**Product**
A floor-mounted six-axis industrial arm with a milling spindle, for machining large parts inside a closed cell.

**Who needs it, and why**
Cell builders who trim and mill castings, moulds and laminates that are too large for a machining centre.

**Goals**
- Payload 300 kg on the tool flange besides the spindle, in any pose, for as long as the job lasts. Its centre of mass lies up to 100 mm ahead of the flange and 100 mm off its axis.
- Reach 2.5 m, from the base axis to the centre of the wrist.
- Base axis turns at least 180° each way. Both roll axes of the wrist turn at least 300° each way.
- At least 90°/s on the three main axes and 100°/s on the wrist.
- Spindle: 12 kW, 24,000 rpm, HSK-F63 tools.
- If the control fails, mechanical stops catch the loaded arm at full speed on the three main axes.
- After a motor change, the fitter can find each axis's zero again with hand tools.

**Limits**
- Mass with spindle: 1,400 kg at most.
- Chips, dust and coolant spray: drives and electrics to IP65. Air up to 50 °C.

**Fits to**
- Foundation: eight M24 anchors on a 934 mm circle, in pairs 15° apart about each diagonal.
- Tool flange: ISO 9409-1, 160 mm circle, eleven M10 and one 10 mm pin hole.
- Supply: 400 V three-phase from a separate cabinet, and air at 6 bar.
- Fork-lift tines of 140 × 60 mm, 580 mm apart.

**Volume and maker**
- 300 a year.
- A machine builder with its own machine shop, which buys raw parts from a foundry.
- Our mill can't take the largest pieces. Those go on a gantry router, which makes light cuts only.

The designer's answer:

**What the shoulder has to hold**

The payload at full stretch sets the size of everything. I split the reach into 350 mm from the base axis to the shoulder, a 1,150 mm link arm and a 1,000 mm forearm. The flange adds 240 mm beyond the wrist centre. The payload then hangs 1.15 + 1.00 + 0.24 + 0.10 = 2.49 m from the shoulder: 300 × 9.81 × 2.49 = 7.3 kNm. With the links, motors and spindle I estimate 13.6 kNm.

A 36 Nm servo through 267:1 gives 9.6 kNm, and a reducer of reasonable size is rated at 7.0. So the shoulder needs help. A larger reducer alone would add mass to the column and still hold the full load all day. A coil spring would have to store about 8.2 kJ, which at some 150 J/kg means about 55 kg of spring. I choose an oil cylinder with two nitrogen accumulators, about 40 kg. Bore 63 and rod 36 leave 2,100 mm² on the rod's side. The accumulators are filled to 133 bar. At full stretch the oil then stands at an estimated 189 bar and pulls 40 kN on a lever of 198 mm, or 7.8 kNm. The drive keeps 5.8 kNm. Filled to 156 bar they would leave it only 4.4 there, but load it with 7.6, over its rating, when the forearm is thrown back.

The cylinder only pulls, so its rod can't buckle. Hot gas in a fast move raises the pull to about 54 kN. A burst disc opens at 350 bar, where the 8.5 mm tube wall sees 149 MPa (35 × (40² + 31.5²)/(40² − 31.5²)).

**One link arm, on one side**

A yoke round the elbow would load the joints evenly, but it needs two aligned bearings at each end and takes the room I want for motors. A single arm on the right leaves the left free for them. Its price is twist: about 610 kg hanging 290 mm to one side gives 1.7 kNm, under 2 MPa of shear in a closed section 190 × 276 mm with 11 mm walls. The shoulder's peak torque of 17.5 kNm and the cylinder's 10.7 (54 × 0.198) bend that section by at most about 40 MPa, where ductile iron yields above 220, so the walls serve stiffness and the foundry more than strength. The motors' cables run inside.

Each joint turns on the bearings of its own cycloidal reducer. These carry tilt as well as torque, so the main joints need no separate bearings if the maker confirms the tilt ratings. The base sees up to about 35 kNm, and a lower rating there would call for a larger reducer. The base reducer is hollow, and a sleeve of 90 mm bore takes the cables up through it.

**Three drives into a slim wrist**

At the elbow the payload asks 300 × 9.81 × 1.34 = 3.9 kNm, and with spindle, wrist and forearm I estimate 5.8. The reducer is rated at 4.9 and peaks at 12.25. I report that below, with its remedy. It is also why the forearm is aluminium A356: its mass hangs on both elbow and shoulder.

At the wrist the payload sits 0.35 m from the crossing axes, which is 1.0 kNm. The spindle adds about 0.15. The two reducers there are rated at 1.9 and 2.0 kNm. The last axis sees 0.3 kNm from the offset load against 1.25.

Three wrist motors don't fit in a stack behind the elbow: two with 126 mm flanges, 160 mm apart, leave only 34 mm between them for one on the centre line. I put two there. Their shafts run 80 mm above and below the forearm's axis, and the upper one clears the elbow's input shaft by 11.5 mm. The third motor sits inside the forearm on the wrist's gear plate and drives straight down the centre. Changing it means taking the wrist off, 20 screws.

Beyond the roll joint a slim neck carries a fork. Mitre gears turn the drives round the corner inside the neck, and three spur gears in the right cheek take the last drive past the tilt axis. I buy the mitre gears as lapped pairs and set each with a shim. The spur gears are 16MnCr5, case-hardened, with ground flanks.

All six motors run at about 4,500 rpm at full joint speed.

**Stopping more than a full turn**

A fixed stop can't allow ±185° at the base. So a dog under the column pushes a block that slides 69 mm each way on a 50 mm rod before it meets a polyurethane buffer. At 105°/s the payload alone brings ½ × 300 × (1.83 × 2.84)² = 4.1 kJ, and the whole arm an estimated 7.4. I count on 4.6 in the buffer over 46 mm, 1.1 in the block's friction and 1.7 in the brake.

Shoulder and elbow have small polyurethane buffers, 34 × 36 × 26 mm, against cast lugs.

**Castings for a small mill and a light gantry**

At 300 a year, patterns pay, and welded boxes of this shape would need many blanks and stress relief. Base, column, link arm, wrist housing, neck and fork are sand-cast ductile iron. The forearm, two wrist caps and a box for electronics are A356, and the foundry delivers the forearm in T6. The walls have draft, the rooms are cored, and machined faces carry 3 mm of stock. Base, column and link arm are too big for the mill. Their seats are cut on the gantry in light passes, with the link arm lying across the table's diagonal. Their holes are drilled in jigs.

Shafts, flanges and most cylinder parts are turned. Brackets and the connector box are laser-cut and bent. Motors, reducers, bearings, seals, accumulators and the spindle are bought.

**Hoses that must wind up**

From the shoulder on, the spindle's power and air run outside, so they can be renewed without disturbing the motors' lines. One free hose from forearm to spindle would have to follow both roll axes. Long enough for that, it sags onto the cutter. A clamp on the neck divides it into 1,370 mm for the first roll and 1,600 mm for the tilt and the second roll.

**Putting it together, and finding zero**

The column goes onto the base with its reducer. Standing loose the arm could tip over, so the eight anchor screws go in next and hold the base to a frame that is bolted to the shop floor. The frame is open in the middle, because the cables and their clamp inside the base are reached from below. Then come the shoulder reducer, link arm and forearm. The wrist is built complete on a bench and screwed on. The rear motors follow with their shafts, which plug blind into jaw couplings. Then come counterbalance, boxes, spindle and cables, then the covers and the oil. The arm is folded back over its base before it is loosened to travel, and stays folded in the cell until the anchors hold it.

For zeroing, a gauge pin in one link drops into a V-notch on the next, on five axes. The sixth has two scribed lines. They show which motor turn it is on, and the resolver gives the rest.

**Check against the brief**

- Payload: missed for continuous holding. With the forearm level the elbow carries about 5.8 kNm against 4.9 rated, though under half its peak. It needs a reducer of the shoulder's present 7.0 kNm size, and wider castings round it. The reducer is 43 kg heavier, which adds 0.5 kNm at the shoulder and 0.2 kJ at the base stop. The shoulder misses too, and its cure is to be tested. With the link arm fully back and the forearm pointing forward, the weights nearly balance, and the cylinder's own pull of about 33 kN on 172 mm loads the drive with 5.7 kNm of its 7.0. With the link arm 60° up and the forearm thrown back level, the weights add 5.8 − (13.6 − 5.8) × cos 60° = 1.9 kNm to the cylinder's 4.8 (32.7 kN on 148 mm). That makes 6.7, but gas at 55 °C brings it to 1.9 + 4.8 × 1.16 = 7.5. So the shoulder needs a reducer of at least 8.5 kNm, some 20 kg heavier in proportion to its rating, and the castings round it have to be worked out. With the heavier elbow that leaves 1.7 + 4.8 × 1.16 = 7.3 kNm at 55 °C, and 14.1 − 7.8 = 6.3 at full stretch. The wrist axes stay within their ratings.
- Reach: the lengths add up to 2,501 mm. At the shoulder's limit, 5° above level, it is 2,496 mm: met as 2.5 m, 4 mm short if read to the millimetre.
- Turning ranges: met, ±185° at the base and ±350° on both rolls. Near the ends the spindle's hose bends to an estimated 50 mm radius where about 120 is advised, and the large loop at the elbow to about 90 where 220 is advised, so both are wearing parts. That stays open: longer or guided loops are to be worked out before release, and their life tested.
- Speed: met by gearing, 101°/s on the slowest main axis and 113°/s on the slowest wrist axis.
- Spindle: met by the bought unit, 12 kW, 24,000 rpm, HSK-F63.
- Stops: to be tested at the base, with 7.6 kJ once the elbow is heavier. The push acts about 70 mm beside the rod and bends it by some 500 MPa at mean force, with a higher peak, so the rod is changed after such a stop. That peak is to be worked out first, and a thicker rod drawn if it could break this one. Missed at shoulder and elbow: their buffers take about 0.34 kJ, the loaded arm at a quarter and a half of full speed. Above that the controller must brake first. Both need dampers for full speed, about 5.5 and 1.4 kJ (16 and 4 × 0.34, plus the heavier elbow) and the weight's work. Their stroke and lugs are to be worked out without losing reach, with a longer cylinder if the shoulder's needs more than the 9.7° that the piston has left past the forward limit.
- Zeroing with hand tools: to be tested. On five axes a probe, which isn't part of the arm, must push the gauge pin in.
- Mass: the budget is 1,160 kg and my parts sum to about 1,250, or 1,310 with both larger reducers, before wider castings and dampers. Those two have 90 kg left between them, and until their masses are worked out 1,400 isn't shown; to be weighed.
- IP65: to be tested. Gear cases, motors and boxes are sealed; base, column and link arm hold only cables, and drain. The spindle has an open fan, so its maker must confirm IP65 or supply a sealed one.
- 50 °C: the cylinder is sized for gas at 55 °C, 273 bar at most under a burst disc of 350; the drives are to be tested.
- Anchors: met, eight M24 on 2 × 467 = 934 mm, 7.5° each side of the diagonals. The shoulder's peak torque and the cylinder's pull together tilt the base by up to about 35 kNm. Over rows 655 mm apart that puts 53 kN on four M24. Across a diagonal two take 35 / 0.93 = 38 kN, or 54 MPa, where even class 4.6 yields at 240. The dampers will put on more, to be worked out with their stroke.
- Tool flange and supply: met, with eleven M10 and a 10 mm pin hole on 2 × 80 = 160 mm, sockets for 400 V and an inlet for 6 bar. The spindle's adapter uses all the flange's threads, so a further load needs a plate of its own between them, which is still to be drawn.
- Fork-lift: met, with pockets of 158 × 78 mm for the 140 × 60 tines, 2 × 290 = 580 mm apart.

The larger reducers at elbow and shoulder and the dampers aren't in the model that follows. All three changes hold up its release: the dampers keep people from harm, and without the reducers the arm can't hold 300 kg all day. The hose loops hold it up too.

design.py (build123d, millimetres) builds the pieces and their assembly, and ends with product, the parts list, where each made piece names the folder of its shop programs. Its other words: bodies: what moves as one, the first standing still; joins: how the copies of a body hold; joints: a tree, each at 0 in the pose drawn; stops: copies that meet at the end of a range; loops: pins that close a linkage; couples: gears, screws, belts and cables; followers: pushed along until they touch; order: each copy with the way it comes from, and how far; show: about six seconds of the product at work; stands: false if it is held, hung or bolted down; mounted: what a wall, door or bench holds; pushed: stays until it is moved on; bends: pressed aside as the other moves; part_of: the larger machine; carries: the load of its use; yearly: how many are made in a year; spec: the ratings, loads, sizes and flows of such a product; drives: what moves each axis; tools: tool points with their payload; harnesses: wires and cables with their ends, holds and runs, cut to length; tolerances: datums, sizes and fits that matter, by piece. Part 1 of 6:

FILE: design.py
"""Six-axis machining arm: 300 kg payload, 2.5 m reach, with a milling spindle across its flange."""

import math
from bisect import bisect
from collections import namedtuple
from functools import cache
from itertools import accumulate

from build123d import *


X, Y, Z = Vector(1, 0, 0), Vector(0, 1, 0), Vector(0, 0, 1)
ADD, CUT, KEEP = Mode.ADD, Mode.SUBTRACT, Mode.INTERSECT

# A round face or bore, sunk by depth under its plane. cored: the hole that is there before; lead: its chamfer; fits: finished although it has none.
Seat = namedtuple("Seat", "name plane d depth cored lead fits", defaults=(0, 0, False))
# Holes under a plane. thread: the tapped depth; sink: a counterbore's diameter and depth; pitch: if not coarse.
Holes = namedtuple("Holes", "name plane spots d depth thread sink pitch reamed", defaults=(0, None, 0, False))
# A strip of sheet with parallel bends: the corners (x, z) of its middle line, its width along y, its thickness, the radius inside its bends.
Strip = namedtuple("Strip", "corners width t r")
# A groove of 90 degrees along the x of its plane.
Vee = namedtuple("Vee", "plane length depth")
Gear = namedtuple("Gear", "module teeth start end")
# One of a pair of like bevel gears, with its apex on the origin. face: along the cone; bore and hub: radii; back: from the apex to the hub's end.
Mitre = namedtuple("Mitre", "module teeth face bore hub back")
Key = namedtuple("Key", "width height length sunk")
# r: of its groove; back and lug: its width there; eye: the holes for the pliers.
Circlip = namedtuple("Circlip", "r t back lug eye")
Motor = namedtuple("Motor", "name kg flange side corner length pilot bolts hole shaft reach key")
Reducer = namedtuple("Reducer", "name kg r case length flange_r flange case_spots case_m out_r out_spots out_m sun lead face_ring")
Clamp = namedtuple("Clamp", "conduit bore high span m")
TaperPlug = namedtuple("TaperPlug", "m pitch length key")


def plane(x, y, z, way):
    """The face at that point which looks along way."""
    return Plane((x, y, z), x_dir=Y if abs(way.X) > 0.1 and abs(way.Y) < 0.1 else X, z_dir=way)


def polar(r, angle):
    return r * math.cos(math.radians(angle)), r * math.sin(math.radians(angle))


def ring(r, count, start=0):
    return [polar(r, start + 360 * k / count) for k in range(count)]


def four(x, y):
    return [(x, y), (-x, y), (-x, -y), (x, -y)]


def oblong(wide, high, r=0, at=(0, 0)):
    return [(at[0] + x, at[1] + y, r)[:3 if r else 2] for x, y in four(wide / 2, high / 2)]


def pair(span):
    return [(-span / 2, 0), (span / 2, 0)]


def tapped(name, face, spots, m, thread, pitch=0, sink=None):
    return Holes(name, face, spots, m, thread + 3 * (pitch or PITCH[m]), thread, sink, pitch)


def clear(name, face, spots, m, depth, sink=0):
    return Holes(name, face, spots, CLEARANCE[m], depth, sink=(COUNTERBORE[m], sink) if sink else None)


def faced(name, face, d, cored=0):
    return Seat(name, face.offset(STOCK), d, STOCK, cored)


def oil_port(face, depth, spots=((0, 0),), sink=3):
    return tapped("oil port", face.offset(sink), spots, PLUG_M, depth + sink, FINE, (24, sink) if sink else None)


def set_screws(r, levels, m, wall):
    """Tapped through a hub's wall, opposite its key."""
    return [tapped("set screw", plane(-r, 0, z, -X), CENTRE, m, wall + 2.5 * PITCH[m]) for z in levels]


def groove(top, floor, z, wide):
    return [(top, z), (floor, z), (floor, z + wide), (top, z + wide)]


def clip_groove(clip, top, z):
    return groove(top, clip.r, z, clip.t + CLIP_PLAY)


def ring_groove(r, z, top=None, cord=3):
    """The corners of an O-ring's groove round a spigot; it squeezes the cord by a fifth and is filled to three quarters."""
    (deep, wide), top = GROOVE[cord], top or r - PLAY
    return groove(top, r - deep, z - wide / 2, wide)


def cartridge_hole(face):
    return tapped("zeroing cartridge", face, CENTRE, GAUGE_M, GAUGE_EAR + 5, GAUGE_PITCH)._replace(depth=GAUGE_EAR + 6)


def dowel_holes(name, face, spots):
    return Holes(name, face, spots, CAP_DOWEL[0], CAP_DOWEL[1] / 2 + 1, reamed=True)


def notch_hole(face):
    return Holes("gauge notch", face, CENTRE, NOTCH_D, NOTCH_SUNK, reamed=True)


def radial(x, y, z, r, angle):
    """The face that looks outward at that place on a circle about a level axis."""
    u, v = polar(1, angle)
    return Plane((x + r * u, y, z + r * v), x_dir=Y, z_dir=(u, 0, v))


def clamp_holes(face, clamp):
    return tapped("conduit clamp", face, pair(clamp.span), clamp.m, 2.5 * clamp.m - 3)


# ---------------------------------------------------------------- axes
# Each link is drawn in its own frame: x forward or along the link, y to the robot's left, z up.
SHOULDER_X, SHOULDER_Z = 350, 675
LINK_LENGTH = 1150
FOREARM_LENGTH, FOREARM_DROP = 1000, 41
FLANGE_X = 240
A1, A2, A3, A4, A5, A6 = 14, -48, 110, 20, -43, -47
RANGES = {"A1": (-185, 185), "A2": (-140, -5), "A3": (-120, 155), "A4": (-350, 350), "A5": (-122.5, 122.5), "A6": (-350, 350)}
# At these angles the gauge pin of each cartridge, which goes through an ear of one link, drops into the V of a notch on the other
# A6 has two scribed lines that meet at 0. They tell the motor's turn (4 mm on the flange's rim), and the resolver the rest.
ZEROING = {"A1": 0, "A2": -120, "A3": -10, "A4": 0, "A5": 0}
GAUGE_M, GAUGE_PITCH, GAUGE_EAR, GAUGE_REACH = 12, 1, 24, 28  # the cartridge's thread, its ear, and from the ear's face to the notch
# Ear and notch stand on cast faces. Each cartridge is screwed in to a 2 mm feeler on its notch and locked by a nut; its thread gives 4 mm each way.
GAUGE_GAP, GAUGE_TRIM, GAUGE_NUT_T = 2, 4, 4
NOTCH_D, NOTCH_SUNK, NOTCH_PROUD, NOTCH_DEEP, SCRIBE_DEEP = 10, 8, 8, 2, 0.4
GAUGE_SPAN = GAUGE_REACH + NOTCH_PROUD

# ---------------------------------------------------------------- standards and fits
PITCH = {3: 0.5, 4: 0.7, 5: 0.8, 6: 1, 8: 1.25, 10: 1.5, 12: 1.75, 16: 2, 20: 2.5, 24: 3}
CLEARANCE = {3: 3.4, 4: 4.5, 5: 5.5, 6: 6.6, 8: 9, 10: 11, 12: 13.5, 16: 17.5}
COUNTERBORE = {5: 10, 6: 11, 8: 15, 10: 18, 12: 20, 16: 26}
HEAD = {3: (5.5, 2.5), 4: (7, 3), 5: (8.5, 4), 6: (10, 5), 8: (13, 6), 10: (16, 8), 12: (18, 10), 16: (24, 14)}  # ISO 4762: head, key
NUT = {4: (7, 3.2, 5), 6: (10, 5.2, 7), 8: (13, 6.8, 9.2)}  # ISO 10511: across flats, hexagon, height
GROOVE = {2: (1.5, 2.6), 3: (2.3, 4)}  # by the cord: depth, width
# Screws are of class 12.9. Every thread without a lock nut or a sealing ring goes in with thread locker.
FINE, PLUG_M = 1.5, 16  # DIN 908 oil plugs
DRAIN_PLUG, PAD_PLUG = TaperPlug(PLUG_M, FINE, 10, 8), TaperPlug(10, 1, 8, 5)  # DIN 906
STOCK = 3  # on cast faces that are machined
SPOT_DEEP = 2.5  # under a cast skin: the spot face for a plug's sealing ring
PLAY, TIGHT, K5 = 0.02, 0.01, 0.006  # on a radius: a pilot's clearance; the interference of a press fit, and in a small ball bearing
F8 = 0.1  # on the diameter of a milled seat that takes the pilot of a bought unit
SLIDE = 0.06  # off the radius of a turned pilot in a large milled seat
SHORT_KEY, KEY_5, KEY_6, KEY_10 = Key(5, 5, 12, 3), Key(5, 5, 16, 3), Key(6, 6, 25, 3.5), Key(10, 8, 40, 5)  # DIN 6885 A
CLIP_15, CLIP_30 = Circlip(7.15, 1, 2.2, 3, 1.7), Circlip(14.3, 1.5, 3.5, 4.5, 2)  # DIN 471
CLIP_PLAY = 0.1
CENTRE = [(0, 0)]
CAP_DOWEL = (6, 16)
DOWEL_POSITION = 0.03
# Where a pilot or a round dowel already locates a piece, a diamond pin clocks it. Its flanks are relieved toward that first fit
DIAMOND_LAND, DIAMOND_PLAY = 0.14, 0.007  # of its diameter; so its hole may lie 2% of that nearer to the first fit, or further from it
BEARINGS = {"3004": (20, 42, 16), "6004": (20, 42, 12), "6208": (40, 80, 18), "6304": (20, 52, 15), "trunnion": (150, 176, 13),
            "HK1516": (15, 21, 16), "HK3016": (30, 37, 16), "AXK1528": (15, 28, 4), "SL045010": (50, 80, 40)}
SLEEVE_SEAL, HUB_SEAL, INPUT_SEAL = (100, 120, 12), (50, 72, 8), (30, 47, 7)
PINION_SEAL, TRUNNION_SEAL = (20, 36, 7), (150, 170, 7)
LARGE, MEDIUM, SMALL = Clamp(48, 62, 45, 96, 8), Clamp(36, 46, 35, 74, 6), Clamp(26, 33, 27, 60, 6)
SLIM, TINY = Clamp(23, 28, 27, 56, 6), Clamp(17, 21, 27, 48, 6)

# ---------------------------------------------------------------- motors and reducers
MAIN_MOTOR = Motor("AC servo motor 400 V, 36 Nm, 4500 rpm, 24 V brake, resolver, oil-tight flange with FKM shaft seal", 32, 192, 180, 44, 295, 180, ring(107.5, 4, 45), 12, 32, 58, KEY_10)
A1_MOTOR = MAIN_MOTOR._replace(name="AC servo motor 400 V, 27 Nm, 4500 rpm, 24 V brake, resolver, oil-tight flange with FKM shaft seal", kg=25, length=255)
WRIST_MOTOR = Motor("AC servo motor 400 V, 11 Nm, 4500 rpm, 24 V brake, resolver, oil-tight flange with FKM shaft seal", 12, 126, 116, 26, 225, 110, ring(72.5, 4, 45), 8, 20, 40, KEY_6)
MOTOR_FLANGE, MOTOR_PILOT, MOTOR_CAP = 14, 4, 34
MOTOR_RING, CASE_RING = 1.8, 8  # from the flange to the O-ring on the pilot
A2_POST_BOLTS = [polar(r, post + off) for post in (60, 180, 300) for r, off in ((110, -14), (110, 0), (110, 14), (82, 0))]
A6_CASE_BOLTS = [polar(96, corner + off) for corner in (45, 135, 225, 315) for off in (-15, -5, 5, 15)]
A4_OUT_BOLTS = [polar(91, side + off) for side in (0, 90, 180, 270) for off in range(-30, 31, 12)]
A1_GEAR = Reducer("hollow cycloidal reducer 75.54:1, 7000 Nm", 125, 190, 140, 153, 240, (35, 110), ring(220, 20, 9), 16, 165, ring(125, 18), 16, 65, 2, 101.5)
A2_GEAR = Reducer("cycloidal reducer 267.43:1, 7000 Nm", 100, 168, 126, 150, 197.5, (15, 45), ring(183, 24, 7.5), 12, 140, A2_POST_BOLTS, 16, 13, 27, 129)
A3_GEAR = Reducer("cycloidal reducer 252.33:1, 4900 Nm", 57, 138, 122, 135, 162.5, (87, 119), ring(150, 24, 7.5), 12, 120, ring(88, 16), 16, 12, 2, 71.5)
A4_GEAR = Reducer("hollow cycloidal reducer 73:1, 1900 Nm", 19, 97, 90, 108, 118, (70, 90), ring(109, 16), 8, 101, A4_OUT_BOLTS, 8, 24, 2, 59)
A5_GEAR = Reducer("cycloidal reducer 79:1, 2000 Nm", 16, 88, 92, 98, 118, (27, 41), ring(109, 24), 8, 70, ring(50, 18, 10), 10, 11, 2, 61.5)
A6_GEAR = Reducer("cycloidal reducer 153:1, 1250 Nm", 12, 84, 60, 66, 105, (14, 49), A6_CASE_BOLTS, 8, 72, ring(60, 18, 10), 8, 9, 2, 0)
A1_RATIO, A2_RATIO, A3_RATIO, A4_RATIO, A5_RATIO, A6_RATIO = 75.54, 267.43, 252.33, 73, 79, 153
A1_NOTCH = 30  # the case's thickness over each screw head
A3_HEAD_SUNK = 7  # the heads of its case screws only peep into the seam at the elbow

# ---------------------------------------------------------------- base
FOOTPRINT, FOOT_HIGH, ANCHOR_R = 830, 35, 467
BASE_TOP, BASE_NECK, A1_FACE, BASE_CEILING = 222, 240, 232, 200
BASE_PLAN = (FOOTPRINT / 2, 398, 214)  # the bowed front, the flat side, and where they meet
BASE_RIM, BASE_SKIRT, BASE_STEP, BASE_WALL = 14, 88, 6, 13
BASE_CROWN = [(0, 0), (470, 0), (470, 197), (300, BASE_TOP, 200), (0, BASE_TOP)]
BASE_ROOM = [(0, -40), (470, -40), (470, 184), (300, 209, 200), (180, 209, 10), (165, BASE_CEILING - STOCK), (0, BASE_CEILING - STOCK)]
FOOT = [(330, 190), (380, 160, 8), (384, 222, 40), (FOOTPRINT / 2, 250, 25), (FOOTPRINT / 2, 286, 20), (286, FOOTPRINT / 2, 20), (236, FOOTPRINT / 2, 25), (190, 397, 8), (190, 330)]
POCKET_Y, POCKET_Z, POCKET_WIDE, POCKET_HIGH, POCKET_WALL = 290, 143, 158, 78, 10  # for a fork lift
RIB_X, RIB_T, RIB_LOW = 166, 14, 124
RECESS_X, RECESS = 240, [(-104, 118, 14), (104, 118, 14), (84, 260), (-84, 260)]
BOX_X, BOX_Z, BOX_WIDE, BOX_HIGH, BOX_DEEP = -FOOTPRINT / 2, 118, 300, 170, 160
BOX_WINDOW, BOX_SCREWS, BOX_EARTH = (200, 110), four(120, 62), [(120, 0)]
ANCHORS = [polar(ANCHOR_R, corner + off) for corner in (45, 135, 225, 315) for off in (-7.5, 7.5)]
BASE_CLAMP = Plane((-330, 0, 160), x_dir=Y, z_dir=-Z)
# The trailing stop of A1 meets a buffer at 186 degrees. The buffer, the block's drag on its rod and the brake together stop the stretched, loaded arm from full speed.
STOP_X, STOP_Z, STOP_ROD, STOP_LONG, STOP_TRAVEL, STOP_GAP, STOP_LUG_T = -280, 268, 50, 80, 69, 100, 44
STOP_LUG = STOP_LONG / 2 + STOP_TRAVEL + STOP_GAP
A1_MARK_ANGLE, A1_MARK_Z = 126, 325
BASE_MARK = Plane((*polar(A1_GEAR.flange_r + GAUGE_SPAN, A1_MARK_ANGLE), A1_MARK_Z), x_dir=Z, z_dir=polar(1, A1_MARK_ANGLE))
A1_NOTCH_FACE = Plane((*polar(A1_GEAR.flange_r, -A1_MARK_ANGLE), A1_FACE + A1_GEAR.length - A1_MARK_Z), x_dir=Z, z_dir=polar(1, -A1_MARK_ANGLE))
# A1 drains from a sump under its carrier, by a falling gallery between two screws, to a flush plug in the front recess
DRAIN_Y, DRAIN_Z, DRAIN_FALL, DRAIN_LENGTH, SUMP_X = A1_GEAR.out_spots[1][1] / 2, 205, 4.5, 165, 68
DRAIN = plane(RECESS_X, DRAIN_Y, DRAIN_Z, X.rotate(Axis.Y, DRAIN_FALL))
BASE_SEATS = [
    *[faced("foot", plane(*polar(450, a), 0, -Z), 350) for a in (45, 135, 225, 315)],
    faced("screw face", plane(0, 0, BASE_CEILING, -Z), 300, 94),
    faced("neck", plane(0, 0, BASE_NECK, Z), 384, 320),
    Seat("A1 carrier pilot", plane(0, 0, BASE_NECK, Z), 2 * A1_GEAR.out_r + F8, BASE_NECK - A1_FACE, 94, 1),
    Seat("sleeve bore", plane(0, 0, BASE_CEILING, -Z), 100, A1_FACE - BASE_CEILING + 4, 94, 1)]
BASE_HOLES = [
    Holes("anchor", plane(0, 0, FOOT_HIGH, Z), ANCHORS + ring(ANCHOR_R, 4, 45), 25, FOOT_HIGH + 1),
    clear("A1 carrier", plane(0, 0, BASE_CEILING, -Z), A1_GEAR.out_spots, 16, 34),
    tapped("connector box", plane(BOX_X, 0, BOX_Z, -X), BOX_SCREWS + BOX_EARTH, 8, 16),
    clamp_holes(BASE_CLAMP, MEDIUM),
    Holes("sump", plane(SUMP_X, DRAIN_Y, A1_FACE, Z), CENTRE, 24, 14), tapped("drain", DRAIN.offset(1), CENTRE, PLUG_M, 14, FINE)._replace(depth=DRAIN_LENGTH),
    *[Holes("stop rod", plane(STOP_X, side * (STOP_LUG + STOP_LUG_T), STOP_Z, Y * side), CENTRE, STOP_ROD, STOP_LUG_T + 1) for side in (1, -1)],
    tapped("stop rod's screw", plane(STOP_X, 0, STOP_Z + 40, Z), [(0, side * (STOP_LUG + STOP_LUG_T / 2)) for side in (1, -1)], 10, 19), cartridge_hole(BASE_MARK)]

# ---------------------------------------------------------------- column
COLUMN_FOOT, COLUMN_FLOOR, COLUMN_WALL = 350, 458, 13
A1_PINION, A1_WHEEL = Gear(3, 25, 0, 32), Gear(3, 85, 0, 30)
A1_MOTOR_X = -A1_PINION.module * (A1_PINION.teeth + A1_WHEEL.teeth) / 2
A2_FACE, A2_WALL, DRUM_R, BOWL_R = -5, 31, 206, 165
# The tub's rows: height, right, left, front, rear, fullness behind and before, widest line.
TUB = [(376, -238, 238, -238, 238, (2, 2), 0), (400, -236, 240, -290, 272, (2, 2.1), 0), (432, -208, 238, -362, 326, (2.2, 2.4), 0),
       (475, -176, 234, -430, 388, (2.4, 2.9), 0), (540, -168, 230, -478, 460, (2.6, 3.2), 0), (600, -166, 226, -480, 500, (2.7, 3.2), 0),
       (660, -164, 220, -460, 504, (2.7, 3.2), 0), (750, -160, 208, -420, 470, (2.7, 3.2), 0)]
TUB_FRAME = Plane((0, 0, 0), x_dir=Z, z_dir=-X)
TUB_RIM = Plane((0, 0, 672), z_dir=(-0.05, -0.18, 1))
BOWL_RIM = Plane((SHOULDER_X, 180, SHOULDER_Z), z_dir=(0.27, 1, 0.27))
BALANCE_X, BALANCE_Y, BALANCE_Z, CRANK = -450, -240, 598, 205
PIN_FACE, PIN_SHANK, PIN_DEEP = BALANCE_Y + 26, 55, 65
PIN_CORE = PIN_SHANK / 2 - STOCK
TAIL_DECK = [(-520, -200), (-160, -200), (-235, -136), (-375, -30, 60), (-395, 220), (-520, 220)]  # with the bead, it leads the anchor's pull into the walls
TAIL_BEAD = [(BALANCE_X, -184), (-70, -184, 200), (90, -150), (BALANCE_X, -60)]
A2_STOP_R, A2_LUGS, A2_DOG = (201, 232), (-120, 44), (195, 234)
# A notch in the tub's rim takes the link arm's lifting lug while the rear buffer is crushed
RIM_NOTCH_R, RIM_NOTCH_ANGLES, RIM_NOTCH_Y = (236, 264), (178, 192), (-140, -98)
PLATE_SCREWS = ring(140, 8, 22.5)
CONVERTER = Plane((-408, 20, 462), x_dir=Y, z_dir=(-math.sin(math.radians(40)), 0, -math.cos(math.radians(40))))
CONVERTER_SCREWS = four(30, 45)
TAIL_CLAMP, SHELF_REACH, SHELF_HIGH = Plane((-290, 207, 560), x_dir=Z, z_dir=Y), 116, 38
COLUMN_BRACKETS = [Plane((-60, -244, 378), x_dir=X.rotate(Axis.Y, -20), z_dir=-Y), Plane((SHELF_REACH, 11, 714), x_dir=Z, z_dir=-X)]
COLUMN_PORTS = [oil_port(plane(0, 0, COLUMN_FLOOR - 5, Z), 23, [(-30, 110), (-30, -110)])]
COLUMN_EARTH = plane(-320, -100, BALANCE_Z + 26, Z)
A2_MARK_ANGLE, A2_STOP_Y = 150, -80
COLUMN_MARK = radial(SHOULDER_X, A2_STOP_Y, SHOULDER_Z, A2_STOP_R[1] + GAUGE_SPAN, A2_MARK_ANGLE)
COLUMN_DRAINS = [Holes("drain", plane(SHOULDER_X, 110, 427, -Z), CENTRE, 9, 76), Holes("drain", plane(-275, 0, 392, -Z), CENTRE, 9, 35)]  # each starts on a flat boss
WALL_CLAMPING = [Holes("wall clamping", face, four(90, 30), 9, 45) for face in (plane(-110, 232, 570, Y), plane(-110, -172, 570, -Y))]


def shoulder(y, way):
    return plane(SHOULDER_X, y, SHOULDER_Z, way)


COLUMN_SEATS = [
    faced("foot", plane(0, 0, COLUMN_FOOT, -Z), 490, 370),
    Seat("A1 case pilot", plane(0, 0, COLUMN_FOOT, -Z), 2 * A1_GEAR.r + F8, 24, 2 * (A1_GEAR.r - STOCK), 1),
    faced("A1 motor face", plane(A1_MOTOR_X, 0, COLUMN_FLOOR, Z), 256, 96),
    Seat("A1 motor pilot", plane(A1_MOTOR_X, 0, COLUMN_FLOOR, Z), A1_MOTOR.pilot + F8, 5, 96, 1),
    faced("seal boss", plane(0, 0, COLUMN_FLOOR, Z), 156, 106),
    Seat("sleeve seal", plane(0, 0, COLUMN_FLOOR, Z), SLEEVE_SEAL[1], SLEEVE_SEAL[2], 106, 1),
    faced("A2 case face", shoulder(A2_FACE, -Y), 400, 324),
    Seat("A2 case pilot", shoulder(A2_FACE, -Y), 2 * A2_GEAR.r + F8, 16, 246, 1),
    faced("anchor boss", plane(BALANCE_X, PIN_FACE, BALANCE_Z, -Y), 112, PIN_SHANK - 9),
    Seat("anchor pin", plane(BALANCE_X, PIN_FACE, BALANCE_Z, -Y), PIN_SHANK, PIN_DEEP + 2, PIN_SHANK - 9, 1),
    faced("motor plate face", shoulder(A2_WALL, Y), 300, 246),
    Seat("motor plate pilot", shoulder(A2_WALL, Y), 256, 21, 246, 1)]
COLUMN_HOLES = [
    tapped("A1 case", plane(0, 0, COLUMN_FOOT, -Z), A1_GEAR.case_spots, 16, 28),
    tapped("A1 motor", plane(A1_MOTOR_X, 0, COLUMN_FLOOR, Z), A1_MOTOR.bolts, 12, 28),
    tapped("A2 case", shoulder(A2_FACE, -Y), A2_GEAR.case_spots, 12, 23),
    tapped("motor plate", shoulder(A2_WALL, Y), PLATE_SCREWS, 8, 13),
    Holes("foot clamping", plane(0, 0, COLUMN_FOOT - STOCK, -Z), [polar(222, 144), polar(222, 216), polar(222, 306)], 9, 73),
    *COLUMN_DRAINS, *WALL_CLAMPING,
    tapped("converter box", CONVERTER, CONVERTER_SCREWS, 6, 12),
    *[tapped("conduit bracket", face, pair(36), 8, 14) for face in COLUMN_BRACKETS],
    clamp_holes(TAIL_CLAMP, LARGE), *COLUMN_PORTS, tapped("earth stud", COLUMN_EARTH, CENTRE, 8, 21),
    cartridge_hole(COLUMN_MARK)]

# ---------------------------------------------------------------- link arm
LINK_ROOT, LINK_HEAD, LINK_WALL, LINK_PILOT = -140, -188, 11, 7
LINK = [(-150, -290, -146, -100, 100, 3, 0), (-80, -318, -142, -172, 172, 3.2, 0), (0, -346, -140, -193, 193, 3.4, 0), (140, -382, -142, -186, 186, 3.4, 0),
        (300, -392, -166, -162, 162, 3.4, 0), (550, -384, -194, -138, 138, 3.4, 0), (800, -372, -198, -134, 134, 3.4, 0),
        (1000, -354, -192, -140, 140, 3.4, 0), (1150, -306, -190, -138, 138, 3.4, 0)]
HOOD_Y, HOOD = PIN_FACE, [(-300, -260), (50, -260), (56, -170, 100), (128, 0, 260), (56, 170, 100), (50, 260), (-300, 260)]
HEAD_R, HEAD_FLOOR, HEAD_BOWL, HEAD_LIP = 163, -216, 109, 20
HEAD_DOME = [(0, LINK_HEAD + LINK_PILOT + STOCK), (HEAD_R, LINK_HEAD + LINK_PILOT + STOCK), (HEAD_R - 1, -240, 220), (96, -390), (0, -390)]
HEAD_RIM = Plane((LINK_LENGTH, -328, 0), z_dir=(0.18, -1, 0))
# The bead between the two stop lugs of A2 lies off the axis, so it sinks toward the drum midway between them.
BEAD_R, BEAD_CENTRE, BEAD_Y = 238, polar(-29, sum(A2_LUGS) / 2), (-97, -63)
A3_STOP_R, A3_DOG, A3_LUG = (168, 204), (166, 194), (2, 33)
LINK_CLAMPS = [(Plane(Plane(at, x_dir=Z, z_dir=polar(1, facing)).location * Rot(0, 0, skew)), clamp) for at, facing, skew, clamp in (
    ((-10, -300, 0), -90, -35, SMALL), ((300, -403, 0), -78, 22, LARGE), ((LINK_LENGTH - 26, -312, -18), -102, -54, SMALL))]
LINK_REST = plane(214, -412, 0, -Y)  # it lies on this pad to be machined
LINK_EARTH = Plane(LINK_REST.location * Pos(10, -36))
# The lifting lug: a fin along the link, drawn round its cored eye.
LINK_LUG, LUG_T, LUG_EYE = Plane((186, -130, 132), x_dir=X, z_dir=(0, *polar(1, 120))), 36, 22
LUG_FIN = [(-50, -96), (170, -96), (34, -40, 90), (20, 24, 18), (-24, 24, 18)]
A2_NOTCH_FACE = radial(0, A2_STOP_Y, 0, A2_STOP_R[1], A2_MARK_ANGLE + ZEROING["A2"])
A3_MARK_R, A3_MARK_ANGLE, A3_LUG_Y = 180, 30, -172
LINK_MARK = Plane(radial(LINK_LENGTH, A3_LUG_Y - GAUGE_SPAN, 0, A3_MARK_R, A3_MARK_ANGLE).origin, z_dir=-Y)
LINK_SEATS = [
    faced("A2 face", plane(0, LINK_ROOT + LINK_PILOT, 0, Y), 300, 270),
    Seat("A2 carrier pilot", plane(0, LINK_ROOT + LINK_PILOT, 0, Y), 2 * A2_GEAR.out_r + F8, LINK_PILOT, 116, 1),
    faced("A3 face", plane(LINK_LENGTH, LINK_HEAD + LINK_PILOT, 0, Y), 330, 230),
    Seat("A3 carrier pilot", plane(LINK_LENGTH, LINK_HEAD + LINK_PILOT, 0, Y), 2 * A3_GEAR.out_r + F8, LINK_PILOT, 116, 1),
    faced("crank lug", plane(0, PIN_FACE, CRANK, -Y), 84, PIN_SHANK - 9),
    Seat("crank pin", plane(0, PIN_FACE, CRANK, -Y), PIN_SHANK, PIN_DEEP + 2, PIN_SHANK - 9, 1)]
LINK_HOLES = [
    tapped("A2 carrier", plane(0, LINK_ROOT, 0, Y), A2_GEAR.out_spots, 16, 34),
    clear("A3 carrier", plane(LINK_LENGTH, HEAD_FLOOR, 0, -Y), A3_GEAR.out_spots, 16, 30, 2),
    Holes("clamping", plane(0, -63, 0, Y), [polar(206, a) for a in (96, 103, 110)], 9, 35), cartridge_hole(LINK_MARK), notch_hole(A2_NOTCH_FACE),
    *[clamp_holes(*c) for c in LINK_CLAMPS], tapped("earth stud", LINK_EARTH, CENTRE, 8, 14)]

# ---------------------------------------------------------------- forearm
FOREARM_REAR, FOREARM_FRONT, FOREARM_WALL = -210, 530, 11
A3_FACE, A3_MOTOR_FACE, A3_SEAL_FACE, SIDE_PAD = -140, 88, -46, 110
FOREARM = [(FOREARM_REAR + 2, -74, 74, -196, 116, (10, 5), -41), (-150, -80, 80, -198, 140, (12, 4.6), -41), (0, -88, 82, -190, 168, (12, 4.2), -41),
           (150, -98, 88, -178, 134, (9, 3.2), -41), (300, -102, 102, -160, 86, (3, 2.5), -41), (420, -105, 105, -151, 69, 2.1, -41), (516, -107, 107, -148, 66, 2, -41)]
CRISP = 24  # spans in each half of a section with tight corners
WRIST_PINION, WRIST_WHEEL = Gear(2, 20, 0, 22), Gear(2, 60, 0, 20)
SHAFT_OFFSET = WRIST_PINION.module * (WRIST_PINION.teeth + WRIST_WHEEL.teeth) / 2
SHAFT_Z = [SHAFT_OFFSET - FOREARM_DROP, -SHAFT_OFFSET - FOREARM_DROP]  # A4, A5
# The wrist's screws are tightened to 30 kN, where its loads ask 19. Their washers press 190 MPa on the flange's machined back.
WRIST_FLANGE_R, WRIST_FLANGE_T, WRIST_BACK_R, WRIST_BOLTS = 127, 20, 108.3, ring(117.5, 20, 9)
THROAT_R, THROAT_DEEP = 98, 75  # the cored way behind that flange, in which the jaw couplings spin
WRIST_DOWEL = [(117.5, 0)]  # with that of the gear plate, it lines the pinions up with their motors
FOREARM_CLAMPS = [(Plane((-146, A3_MOTOR_FACE - 2, 80), x_dir=(-0.64, 0, 0.77), z_dir=Y), SMALL)]
COUPLER_CLAMPS = [(Plane((x, A3_MOTOR_FACE - 2, z), x_dir=Z, z_dir=Y), clamp) for x, z, clamp in ((-92, -148, SLIM), (-126, -113, TINY))]  # round an M23 and an M17 shell
FOREARM_CLAMPS += COUPLER_CLAMPS
BRACKET_X, BRACKET_Z = (262, 380), -20
VALVE_PLATE_X = 285
# Screws through the side pads hold the casting on the mill. Sunk plugs then seal their holes, under the brackets
PAD_CLAMPING = [tapped("clamping", plane(0, side * SIDE_PAD, BRACKET_Z, Y * side), [(x, 0) for x in BRACKET_X], PAD_PLUG.m, 12, PAD_PLUG.pitch)._replace(depth=26) for side in (1, -1)]
LEAD_HOLE = plane(165, 96, -95, Y)  # for the A6 motor's leads
DRAIN_BOSS = plane(0, -114, -167, -Z)
FILL_BOSS = radial(0, -112, 0, 168, 75)  # midway between two screws of the reducer
PLUG_BOSSES, PLUG_FLAT = (DRAIN_BOSS, FILL_BOSS), 40  # both are milled flat for the plugs' sealing rings
FOREARM_PORTS = [*[oil_port(boss, 34, sink=0) for boss in PLUG_BOSSES], oil_port(plane(-160, -112, 0, -X), 24, sink=6)]
A3_NOTCH = radial(0, A3_LUG_Y, 0, A3_MARK_R, A3_MARK_ANGLE + ZEROING["A3"])
A3_NOTCH_FACE = Plane(A3_NOTCH.origin, x_dir=A3_NOTCH.z_dir, z_dir=-Y)
FOREARM_EARTH = plane(-150, 86, -60, Y)
LOAD_PADS, LOAD_PAD = [plane(168, -40, 146, Z), plane(-168, -22, 150, Z)], (23, 56)  # half axes of the ovals
# The buffers of A2 and A3 take 0.34 kJ: the loaded arm at a quarter of A2's speed, or half of A3's, which covers jogging with the software limits off.
# At working speed the controller brakes ahead of them. A buffer that has been hit is changed.
BUFFER_SIZE = (34, 36, 26)


def lug_face(x, y, r, angle, way):
    """The end face of a stop lug that lies on a circle about a level axis."""
    (u, v), (du, dv) = polar(r, angle), polar(way, angle + 90)
    return Plane((x + u, y, v), x_dir=Y, z_dir=(du, 0, dv))


A2_BUFFERS = [lug_face(0, A2_STOP_Y, 217, angle, way) for angle, way in zip(A2_LUGS, (-1, 1))]
A3_BUFFERS = [lug_face(0, -152, 186, angle, way) for angle, way in zip(A3_LUG, (-1, 1))]
LINK_HOLES += [tapped("buffer", face, CENTRE, 8, 16) for face in A2_BUFFERS]
FOREARM_SEATS = [
    faced("A3 case face", plane(0, A3_FACE, 0, -Y), 330, 266),
    Seat("A3 case pilot", plane(0, A3_FACE, 0, -Y), 2 * A3_GEAR.r + F8, 30, 2 * (A3_GEAR.r - STOCK), 1),
    Seat("input seal", plane(0, A3_SEAL_FACE - STOCK, 0, -Y), INPUT_SEAL[1], INPUT_SEAL[2], 36, 0.5),
    faced("A3 motor face", plane(0, A3_MOTOR_FACE, 0, Y), 262, 146),
    Seat("A3 motor pilot", plane(0, A3_MOTOR_FACE, 0, Y), MAIN_MOTOR.pilot + F8, 5, 146, 1),
    faced("wrist face", plane(FOREARM_FRONT, 0, -FOREARM_DROP, X), 260, 186),
    Seat("wrist pilot", plane(FOREARM_FRONT, 0, -FOREARM_DROP, X), 208, 8, 186, 1),
    *[faced("motor face", plane(FOREARM_REAR, 0, z, -X), 190, 56) for z in SHAFT_Z],
    *[Seat("motor pilot", plane(FOREARM_REAR, 0, z, -X), WRIST_MOTOR.pilot + F8, 5, 56, 1) for z in SHAFT_Z]]
FOREARM_HOLES = [
    tapped("A3 case", plane(0, A3_FACE, 0, -Y), A3_GEAR.case_spots, 12, 28),
    tapped("A3 motor", plane(0, A3_MOTOR_FACE, 0, Y), MAIN_MOTOR.bolts, 12, 24),
    clear("wrist", plane(FOREARM_FRONT, 0, -FOREARM_DROP, X), WRIST_BOLTS, 10, WRIST_FLANGE_T + 1), dowel_holes("wrist dowel", plane(FOREARM_FRONT, 0, -FOREARM_DROP, X), WRIST_DOWEL),
    *[tapped("wrist motor", plane(FOREARM_REAR, 0, z, -X), WRIST_MOTOR.bolts, 8, 19) for z in SHAFT_Z],
    *[tapped("conduit bracket", plane(x, -SIDE_PAD, BRACKET_Z, -Y), pair(36), 8, 14) for x in BRACKET_X],
    tapped("valve plate", plane(VALVE_PLATE_X, SIDE_PAD, BRACKET_Z, Y), pair(100), 8, 14),
    *[tapped("buffer", face, CENTRE, 8, 16) for face in A3_BUFFERS],
    *[clamp_holes(*c) for c in FOREARM_CLAMPS], *FOREARM_PORTS,
    notch_hole(A3_NOTCH_FACE), tapped("earth stud", FOREARM_EARTH, CENTRE, 8, 22),
    *[tapped("load pad", face, CENTRE, 12, 15) for face in LOAD_PADS],
    *PAD_CLAMPING,
    *[Holes("clamping", plane(FOREARM_REAR + 14, side * 80, -FOREARM_DROP, Y * side), [(0, 119), (0, -119)], 9, 82) for side in (1, -1)]]

# ---------------------------------------------------------------- wrist, measured from where A4, A5 and A6 meet
WRIST_REAR, WRIST_FRONT, WRIST_R = FOREARM_FRONT - FOREARM_LENGTH, -265, 118
GEAR_PLATE_REAR, GEAR_PLATE_FRONT, GEAR_PLATE_R, GEAR_PLATE_SCREWS = WRIST_REAR - 6, -426, 104, four(87, 24)
GEAR_PLATE_NOSE, PINION_ROOM, GEAR_PLATE_DOWEL = -387, 106, [(87, 0)]  # the core stays 4 mm off the pinions' tips
WRIST_PORTS = [oil_port(plane(-352, side * (WRIST_R - 2 - SPOT_DEEP), 0, Y * side), 16) for side in (1, -1)]
A4_MARK = polar(109, -123.75)  # between two screws of the case
A4_NOTCH_FACE = Plane((*A4_MARK, A4_GEAR.flange[1]), x_dir=A4_MARK, z_dir=Z)
WRIST_SEATS = [
    faced("rear face", plane(WRIST_REAR, 0, 0, -X), 260, 196),
    Seat("gear plate seat", plane(WRIST_REAR, 0, 0, -X), 2 * GEAR_PLATE_R, GEAR_PLATE_FRONT - WRIST_REAR, 146, 1),
    faced("front face", plane(WRIST_FRONT, 0, 0, X), 242, 184),
    Seat("A4 case pilot", plane(WRIST_FRONT, 0, 0, X), 2 * A4_GEAR.r + F8, 40, 2 * (A4_GEAR.r - STOCK), 1)]
WRIST_HOLES = [
    tapped("forearm", plane(WRIST_REAR, 0, 0, -X), WRIST_BOLTS, 10, 18),
    tapped("gear plate", plane(GEAR_PLATE_FRONT, 0, 0, -X), GEAR_PLATE_SCREWS, 8, 16),
    tapped("A4 case", plane(WRIST_FRONT, 0, 0, X), A4_GEAR.case_spots, 8, 18),
    dowel_holes("forearm's dowel", plane(WRIST_REAR, 0, 0, -X), WRIST_DOWEL), dowel_holes("gear plate's dowel", plane(GEAR_PLATE_FRONT, 0, 0, -X), GEAR_PLATE_DOWEL), *WRIST_PORTS]

NECK_REAR, NECK_FLANGE, NECK_R, NECK_HALF, NECK_HEAD, NECK_FLOOR = -227, -209, 106, 55, 78, 45
NECK = [(-214, -78, 78, -80, 80, 2, 0), (-185, -64, 64, -74, 74, 2.2, 0), (-140, -55, 55, -67, 67, 2.6, 0), (-90, -52, 52, -63, 63, 3.2, 0), (-30, -51, 51, -63, 63, 3.6, 0)]
NECK_BORE, TRUNNION_SCREWS = 90, ring(67.5, 8, 22.5)
NECK_PORTS = [oil_port(plane(-120, 0, 62, Z), 24, sink=6)]
NECK_MARK, A5_MARK_R = plane(NECK_FLANGE, *A4_MARK, X), 126
A5_NOTCH_FACE = plane(-A5_MARK_R, -57, 0, -Y)
# An ear on the flange holds the spindle's hose between A4 and A5
NECK_CLAMP = Plane(Rot(55, 0, 0) * Pos(-210, -62, 137) * Rot(0, 0, 20) * Rot(0, 90, 0))
NECK_EAR, NECK_EAR_T = [(-42, -14, 8), (69, -14), (44, 26), (-42, 14, 8)], 18
NECK_SEATS = [
    faced("flange rim", plane(NECK_REAR - 5, 0, 0, -X), 246, 190),
    Seat("A4 carrier pilot", plane(NECK_REAR - 5, 0, 0, -X), 2 * A4_GEAR.out_r + F8, 5, 70, 0.5),
    Seat("tube bearings", plane(NECK_REAR, 0, 0, -X), BEARINGS["6208"][1], NECK_BORE, 72, 1),
    Seat("way for the mitre gear", plane(NECK_REAR + NECK_BORE, 0, 0, -X), 75, 10, 66),
    Seat("flat on the flank", plane(-158, 63, 0, Y), 36, 8),
    faced("left rim", plane(0, NECK_HALF + 2, 0, Y), 160, 130),
    Seat("A5 carrier pilot", plane(0, NECK_HALF + 2, 0, Y), 2 * A5_GEAR.out_r + F8, 2, 46, 0.5),
    faced("right face", plane(0, -NECK_HALF, 0, -Y), 160, 110),
    Seat("gear room", plane(0, -NECK_HALF, 0, -Y), 120, NECK_HALF + NECK_FLOOR, 46, 1)]
NECK_HOLES = [
    clear("A4 carrier", plane(NECK_REAR, 0, 0, -X), A4_GEAR.out_spots, 8, 19),
    clear("A5 carrier", plane(0, NECK_HALF, 0, Y), A5_GEAR.out_spots, 10, 11),
    tapped("trunnion", plane(0, -NECK_HALF, 0, -Y), TRUNNION_SCREWS, 6, 13), *NECK_PORTS, cartridge_hole(NECK_MARK), notch_hole(A5_NOTCH_FACE),
    clamp_holes(NECK_CLAMP, SMALL)]

FORK_R, FORK_GAP, FORK_LEFT, FORK_RIGHT, FORK_FRONT, FORK_NOSE_R = 118, 59, 112, -106, 170, 105
GEAR_CHEEK_R, CAP_CIRCLE, FORK_PORT_X = 104, 96.5, 132  # the cheek over the transfer gears is the smaller one
FORK = [(10, -102, 108, -100, 100, 4.6, 0), (70, -102, 107, -98, 98, 3.6, 0), (120, -101, 102, -98, 98, 2.4, 0), (156, -101, 101, -101, 101, 2, 0)]
FORK_SLOT = [(-150, -150), (156, -150), (156, -107), (90, -10, 20), (90, 10, 20), (156, 107), (156, 150), (-150, 150)]
FORK_SEAM = (129, 132)
# The A6 reducer is screwed on from the front, under the seal guard. The screws' ends show in four recesses behind the nose's flange.
NOSE_FLANGE, NOSE_RECESS_R, NOSE_RECESS_X, NOSE_RECESS_WIDE = 12, 90, 142, 64
TRANSFER = Gear(2.5, 24, 9, 25)
IDLER_X = TRANSFER.module * TRANSFER.teeth
CROSS_X, CROSS_IN, CROSS_OUT, LOBE_R = 2 * IDLER_X, 44, 86, 48
CROSS_BOSS_R, CROSS_BOSS_END = 34, 38  # it closes round both bearings of the second cross shaft
# The A5 reducer alone holds the fork endwise. The trunnion bearing's outer ring, a light fit, stands clear of its seat's shoulder
TRUNNION_SEAT, TRUNNION_GAP = 20, 1
RETAINER_SCREWS = four(16.5, 28.5)
CAP_SCREWS = [polar(CAP_CIRCLE, a) for a in range(60, 301, 30)] + [(CROSS_X - 12, 49), (CROSS_X - 12, -49)]
CAP_DOWEL_ANGLE = 75
CAP_DOWELS = ring(CAP_CIRCLE, 2, CAP_DOWEL_ANGLE)  # they hold the idler in mesh
FORK_PORTS = [oil_port(plane(FORK_PORT_X, 106, 0, Y), 14, [(0, 16), (0, -16)])._replace(depth=84)]
FORK_MARK = A5_NOTCH_FACE.offset(GAUGE_SPAN)
FORK_SEATS = [
    faced("left face", plane(0, FORK_LEFT, 0, Y), 2 * (FORK_R + STOCK), 166),
    Seat("A5 case pilot", plane(0, FORK_LEFT, 0, Y), 2 * A5_GEAR.r + F8, FORK_LEFT - FORK_GAP + 1, 2 * (A5_GEAR.r - STOCK), 1),
    faced("right face", plane(30, FORK_RIGHT, 0, -Y), 290),
    Seat("gear pocket", plane(0, FORK_RIGHT, 0, -Y), 180, -FORK_RIGHT - CROSS_OUT, 164, 1),
    Seat("gear pocket", plane(CROSS_X, FORK_RIGHT, 0, -Y), 82, -FORK_RIGHT - CROSS_OUT, 40),
    Seat("trunnion bearing", plane(0, -CROSS_OUT, 0, -Y), BEARINGS["trunnion"][1], TRUNNION_SEAT, 164, 1),
    Seat("trunnion seal", plane(0, TRUNNION_SEAT - CROSS_OUT, 0, -Y), TRUNNION_SEAL[1], TRUNNION_SEAL[2] + 1, 164, fits=True),
    Seat("cross shaft bearings", plane(CROSS_X, -CROSS_OUT, 0, -Y), BEARINGS["6304"][1], CROSS_OUT - CROSS_IN, 38, 0.5),
    Seat("room for the mitre gear", plane(CROSS_X, -CROSS_IN, 0, -Y), 46, 33, 38),
    faced("front face", plane(FORK_FRONT, 0, 0, X), 216, 158),
    Seat("A6 case pilot", plane(FORK_FRONT, 0, 0, X), 2 * A6_GEAR.r + F8, 15, 140, 1)]

FORK_HOLES = [
    tapped("A5 case", plane(0, FORK_LEFT, 0, Y), A5_GEAR.case_spots, 8, 18),
    tapped("gear cap", plane(0, FORK_RIGHT, 0, -Y), CAP_SCREWS, 6, 12),
    dowel_holes("cap dowel", plane(0, FORK_RIGHT, 0, -Y), CAP_DOWELS),
    tapped("retainer", plane(CROSS_X, -CROSS_OUT, 0, -Y), RETAINER_SCREWS, 5, 10),
    tapped("A6 case", plane(FORK_FRONT, 0, 0, X), A6_CASE_BOLTS, 8, NOSE_FLANGE + 3),
    *FORK_PORTS, cartridge_hole(FORK_MARK)]

# The two caps lie on z = 0. The gear cap is bedded on flange sealant, which is not drawn
A5_CAP = [(0, -STOCK), (FORK_R, -STOCK), (FORK_R - 0.5, 18, 20), (98, 50, 16), (46, 60, 200), (0, 60)]
A5_CAP_ROOM = [(0, -20), (86, -20), (85, 41, 6), (46, 48, 100), (0, 48)]
A5_CAP_SCREWS = A5_GEAR.case_spots[::6]
A5_CASE_SCREWS = [spot for spot in A5_GEAR.case_spots if spot not in A5_CAP_SCREWS]
A5_CAP_PORTS = [oil_port(plane(0, 0, 55, Z), 12, [(-20, 25)], sink=6)]
A5_CAP_SEATS = [faced("joint face", plane(0, 0, 0, -Z), 2 * (FORK_R + STOCK), 166), Seat("case pilot", plane(0, 0, 0, -Z), 2 * A5_GEAR.r + F8, 28, 164, 1)]
A5_CAP_HOLES = [
    Holes("room for a screw head", plane(0, 0, 0, -Z), [spot for k, spot in enumerate(ring(FORK_R - 7, 24)) if k % 6], 0, 0, sink=(21, 9)),
    clear("cap screw", plane(0, 0, 52, Z), A5_CAP_SCREWS, 8, 53)._replace(sink=(22, 32)), *A5_CAP_PORTS]
GEAR_CAP = [(0, -STOCK), (GEAR_CHEEK_R, -STOCK), (GEAR_CHEEK_R - 0.5, 10, 10), (72, 40, 80), (26, 53, 120), (0, 53)]
GEAR_CAP_ROOM = [(0, -20), (88, -20), (87, 14, 10), (68, 33, 60), (26, 45, 110), (0, 45)]
IDLER_BOSS = 6
GEAR_CAP_SEATS = [faced("joint face", plane(30, 0, 0, -Z), 290), faced("idler boss", plane(IDLER_X, 0, IDLER_BOSS, -Z), 40)]
GEAR_CAP_HOLES = [
    clear("cap screw", plane(0, 0, 40, Z), CAP_SCREWS, 6, 41, 30),
    dowel_holes("dowel", plane(0, 0, 0, -Z), [(x, -y) for x, y in CAP_DOWELS]),
    Holes("idler pin", plane(IDLER_X, 0, IDLER_BOSS, -Z), CENTRE, 15 - 3 * TIGHT, 26, reamed=True)]

# ---------------------------------------------------------------- spindle, measured from the flange's face
ADAPTER_HIGH, SPINDLE_BACK, SPINDLE_X, SPINDLE_FRONT = 28, 42, 130, 215
SPINDLE_WIDE, SPINDLE_LOW, SPINDLE_TOP, SPINDLE_NOSE, CUTTER_TIP = 146, -112, 184, -152, -290
SPINDLE_SCREWS, SPINDLE_DOWELS = four(58, 100), [(0, -90), (0, 90)]
TERMINAL_BOX, TERMINAL_DEEP = 156, 78
SPINDLE_NECK, SENSOR_COVER_Z = (100, 118), -92  # the round waist under the fan's cowl

# ---------------------------------------------------------------- turned pieces: profiles (r, z, chamfer), all but the flange's
BACKLASH = 0.1  # off the thickness of each tooth
A1_BACK = A1_FACE + A1_GEAR.length
SLEEVE_RING = 32
SLEEVE = [(45, 0, 2), (54, 0, 1), (54, 10), (50 + 4 * TIGHT, 10), *ring_groove(50, SLEEVE_RING, 50 + 4 * TIGHT), (50 + 4 * TIGHT, 44), (50, 46), (50, 286, 2), (45, 286, 2)]
STOP_BAR_R, STOP_BAR_LONG = STOP_ROD / 2 - SLIDE, 2 * (STOP_LUG + STOP_LUG_T)
STOP_GROOVE_R, STOP_GROOVE_WIDE = 20, 10.5  # a set screw reaches into each groove, and holds the rod endwise against the block's drag
STOP_GROOVES = [corner for z in (STOP_LUG_T / 2, STOP_BAR_LONG - STOP_LUG_T / 2) for corner in groove(STOP_BAR_R, STOP_GROOVE_R, z - STOP_GROOVE_WIDE / 2, STOP_GROOVE_WIDE)]
STOP_BAR = [(0, 0), (STOP_BAR_R, 0, 2), *STOP_GROOVES, (STOP_BAR_R, STOP_BAR_LONG, 2), (0, STOP_BAR_LONG)]
STOP_LOW, STOP_HIGH, STOP_FINGER = 43, 78, (86, 50, 28)  # the block's sole under the rod, its height; the finger: reach, width, height
STOP_BUFFER = (STOP_ROD / 2, 42)  # it is bonded to its lug
DOG_R, DOG_SUNK, DOG_HIGH, DOG_STUD = 22, 10, 38, 42
STOP_DOG_BLANK = [(0, -DOG_STUD), (12, -DOG_STUD, 1.5), (12, -4), (10.8, -4), (10.8, 0), (DOG_R - PLAY, 0, 1), (DOG_R - PLAY, DOG_HIGH, 1), (0, DOG_HIGH)]
STOP_DOG_HOLES = [Holes("pin spanner", plane(0, 0, DOG_HIGH, Z), pair(26), 8, 8)]
A1_PINION_BLANK = [(16, -20, 1), (28, -20, 1), (28, 0), (40.5, 0, 1), (40.5, A1_PINION.end, 1), (16, A1_PINION.end, 1)]
A1_PINION_HOLES = set_screws(28, [-10], 8, 12)
A1_WHEEL_WEB, A1_WHEEL_SCREWS = 15, ring(72, 6)
A1_WHEEL_BLANK = [(60, 0, 1), (130.5, 0, 1), (130.5, A1_WHEEL.end, 1), (108, A1_WHEEL.end, 1), (108, A1_WHEEL_WEB), (60, A1_WHEEL_WEB, 1)]
A1_WHEEL_HOLES = [clear("sun", plane(0, 0, A1_WHEEL_WEB, Z), A1_WHEEL_SCREWS, 8, A1_WHEEL_WEB + 1)]
MOTOR_PLATE_T, MOTOR_PLATE_RING, HUB_SEAL_Z = 14, -8, -4
MOTOR_PLATE = [(36, -19, 1), (128 - SLIDE, -19, 1), *ring_groove(128, MOTOR_PLATE_RING, 128 - SLIDE), (128 - SLIDE, 0), (149, 0, 1), (149, MOTOR_PLATE_T, 1),
               (90, MOTOR_PLATE_T, 1), (90, MOTOR_PLATE_T - 5), (29, MOTOR_PLATE_T - 5, 1), (29, HUB_SEAL_Z), (36, HUB_SEAL_Z)]
MOTOR_PLATE_HOLES = [clear("column", plane(0, 0, MOTOR_PLATE_T, Z), PLATE_SCREWS, 8, 15), tapped("motor", plane(0, 0, MOTOR_PLATE_T, Z), MAIN_MOTOR.bolts, 12, 23),
                     oil_port(plane(0, 0, MOTOR_PLATE_T, Z), 37, [(0, 113), (0, -113)], 0)]
COUPLING_LENGTH, SLIDING_LENGTH, SHAFT_END = 80, 72, 31
COUPLING, SLIDING_COUPLING = [[(10, 0, 0.5), (15, 0, 1.5), (15, length, 1.5), (10, length, 0.5)] for length in (COUPLING_LENGTH, SLIDING_LENGTH)]
COUPLING_HOLES, END_FLOAT = set_screws(15, [15, COUPLING_LENGTH - 15], 5, 5), 1
SHAFT_START = WRIST_MOTOR.reach - SHAFT_END + COUPLING_LENGTH  # from the motor's face to the connecting shaft's shoulder
# Each connecting shaft plugs blind into its pinion by a jaw coupling, whose spider takes up what the two are out of line.
JAW_R, JAW_BORE, JAW_HUB, JAW_GAP, SPIDER_T, JAW_ANGLE = 15, 7, 18.5, 13, 10, 50
JAW_MIDDLE = -END_FLOAT - JAW_HUB - JAW_GAP / 2  # from the gear plate's back
SHAFT_LENGTH = FOREARM_LENGTH + GEAR_PLATE_REAR + JAW_MIDDLE - JAW_GAP / 2 - JAW_HUB - FOREARM_REAR - SHAFT_START
CONNECTING_SHAFT = [(0, -SHAFT_END), (10 - TIGHT, -SHAFT_END, 1), (10 - TIGHT, 0), (12.5, 0, 0.5), (12.5, SHAFT_LENGTH, 0.5), (JAW_BORE + TIGHT, SHAFT_LENGTH),
                    (JAW_BORE + TIGHT, SHAFT_LENGTH + JAW_HUB, 0.5), (0, SHAFT_LENGTH + JAW_HUB)]
# The plate's nose reaches between the housing's lugs up to the A5 wheel. The A4 pinion overhangs bearings 75 mm apart by 45, so the double-row
# one in front bears 0.92 kN at rated torque: 14000 h at full speed. The O-ring's groove lies between the seats, over 6 mm of wall.
GEAR_PLATE_T, GEAR_PLATE_HIGH, GEAR_PLATE_RING = GEAR_PLATE_FRONT - GEAR_PLATE_REAR, GEAR_PLATE_NOSE - GEAR_PLATE_REAR, 30
REAR_SEAT, FRONT_SEAT = BEARINGS["6004"][2], GEAR_PLATE_HIGH - BEARINGS["3004"][2]
SEAL_SEAT = FRONT_SEAT - PINION_SEAL[2] - 1
GEAR_PLATE = [(55, 0, 0.5), (GEAR_PLATE_R - SLIDE, 0, 1), *ring_groove(GEAR_PLATE_R, GEAR_PLATE_RING, GEAR_PLATE_R - SLIDE), (GEAR_PLATE_R - SLIDE, GEAR_PLATE_HIGH, 1),
              (21, GEAR_PLATE_HIGH, 2), (21, 5, 0.5), (55, 5)]
GEAR_PLATE_SEATS = [Seat("lug face", plane(x, 0, GEAR_PLATE_HIGH, Z), 160, GEAR_PLATE_HIGH - GEAR_PLATE_T) for x in (110, -110)]
GEAR_PLATE_SEATS += [seat for y in (SHAFT_OFFSET, -SHAFT_OFFSET) for seat in (
    Seat("rear bearing", plane(0, y, 0, -Z), *BEARINGS["6004"][1:], 0, 0.5), Seat("front bearing", plane(0, y, GEAR_PLATE_HIGH, Z), *BEARINGS["3004"][1:], 0, 0.5),
    Seat("seal", plane(0, y, FRONT_SEAT, Z), PINION_SEAL[1], FRONT_SEAT - SEAL_SEAT, fits=True), Seat("way for the pinion", plane(0, y, SEAL_SEAT, Z), 30, SEAL_SEAT - REAR_SEAT + 1))]
GEAR_PLATE_HOLES = [clear("housing", plane(0, 0, 0, -Z), GEAR_PLATE_SCREWS, 8, GEAR_PLATE_T + 1, 24), tapped("A6 motor", plane(0, 0, 0, -Z), WRIST_MOTOR.bolts, 8, 19),
                    dowel_holes("dowel", plane(0, 0, GEAR_PLATE_T, Z), GEAR_PLATE_DOWEL)]
A4_WHEEL_X, A5_WHEEL_X = -360, -384


def pinion_blank(wheel_x):
    """The teeth begin on z = 0; the shank goes back through the gear plate into its coupling."""
    front = GEAR_PLATE_NOSE - wheel_x + 1
    back = front - GEAR_PLATE_HIGH - END_FLOAT
    return [(0, back - JAW_HUB), (JAW_BORE + TIGHT, back - JAW_HUB, 0.5), (JAW_BORE + TIGHT, back), (10 + K5, back, 1), (10 + K5, front),
            (13, front, 0.5), (13, 0), (22, 0, 1), (22, WRIST_PINION.end, 1), (0, WRIST_PINION.end)]


def wheel_blank(bore):
    return [(bore, 0, 0.5), (62, 0, 1), (62, WRIST_WHEEL.end, 1), (bore, WRIST_WHEEL.end, 0.5)]


# The A5 wheel and the transfer gears go onto shafts that already stand in their bearings. They slide on by hand, over a key, with retaining compound, and circlips hold them.
A4_WHEEL_BLANK, A5_WHEEL_BLANK = wheel_blank(A4_GEAR.sun - TIGHT), wheel_blank(15)
WHEEL_CLIPS = (A5_WHEEL_X - CLIP_30.t, A5_WHEEL_X + WRIST_WHEEL.end)
MITRE_BACK, SMALL_MITRE_BACK, SHIM_T = 55, 34, 1
MITRE_SEAT = 16  # it leaves 2.5 mm of the A5 tube between the key and the needle cup
CENTRE_CLIP = -SMALL_MITRE_BACK - CLIP_15.t
TUBE_REAR, TUBE_FRONT = A5_WHEEL_X - 4, CENTRE_CLIP - BEARINGS["AXK1528"][2]
A5_TUBE = [(10, TUBE_REAR), (15 - TIGHT, TUBE_REAR, 0.5), *clip_groove(CLIP_30, 15 - TIGHT, WHEEL_CLIPS[0] - CLIP_PLAY), *clip_groove(CLIP_30, 15 - TIGHT, WHEEL_CLIPS[1]),
           (15 - TIGHT, NECK_REAR), (20 + TIGHT, NECK_REAR, 1), (20 + TIGHT, NECK_REAR + 18), (23, NECK_REAR + 18),
           (23, NECK_REAR + NECK_BORE - 18), (20 + TIGHT, NECK_REAR + NECK_BORE - 18), (20 + TIGHT, NECK_REAR + NECK_BORE, 1), (18, NECK_REAR + NECK_BORE),
           (18, -MITRE_BACK), (MITRE_SEAT + TIGHT, -MITRE_BACK), (MITRE_SEAT + TIGHT, TUBE_FRONT, 1), (10.5, TUBE_FRONT), (10.5, TUBE_FRONT - 16), (10, TUBE_FRONT - 16)]
# The A5 tube holds the centre shaft endwise: a needle thrust bearing behind the mitre gear takes the teeth's push, and a collar on a bronze washer
# leaves 0.1 mm of float. The shaft's keyed end slides in the motor's coupling, so a change of motor does not touch the mesh.
# The washer is picked from 1.2 to 1.8 mm, to suit the measured tube, shaft and bearing.
THRUST_WASHER, COLLAR_T = (18.2, 28, 1.5), 3
CENTRE_COLLAR = TUBE_REAR - THRUST_WASHER[2] - 0.1
CENTRE_SHOULDER = CENTRE_COLLAR - COLLAR_T
CENTRE_SHAFT = [(0, CENTRE_SHOULDER - SHAFT_END), (10 - TIGHT, CENTRE_SHOULDER - SHAFT_END, 1.5), (10 - TIGHT, CENTRE_SHOULDER), (THRUST_WASHER[1] / 2, CENTRE_SHOULDER, 0.5),
                (THRUST_WASHER[1] / 2, CENTRE_COLLAR, 0.5), (9, CENTRE_COLLAR), (9, TUBE_FRONT - 18),
                (7.5 + TIGHT, TUBE_FRONT - 18), *clip_groove(CLIP_15, 7.5 + TIGHT, CENTRE_CLIP), (7.5 + TIGHT, -16, 0.5), (0, -16)]
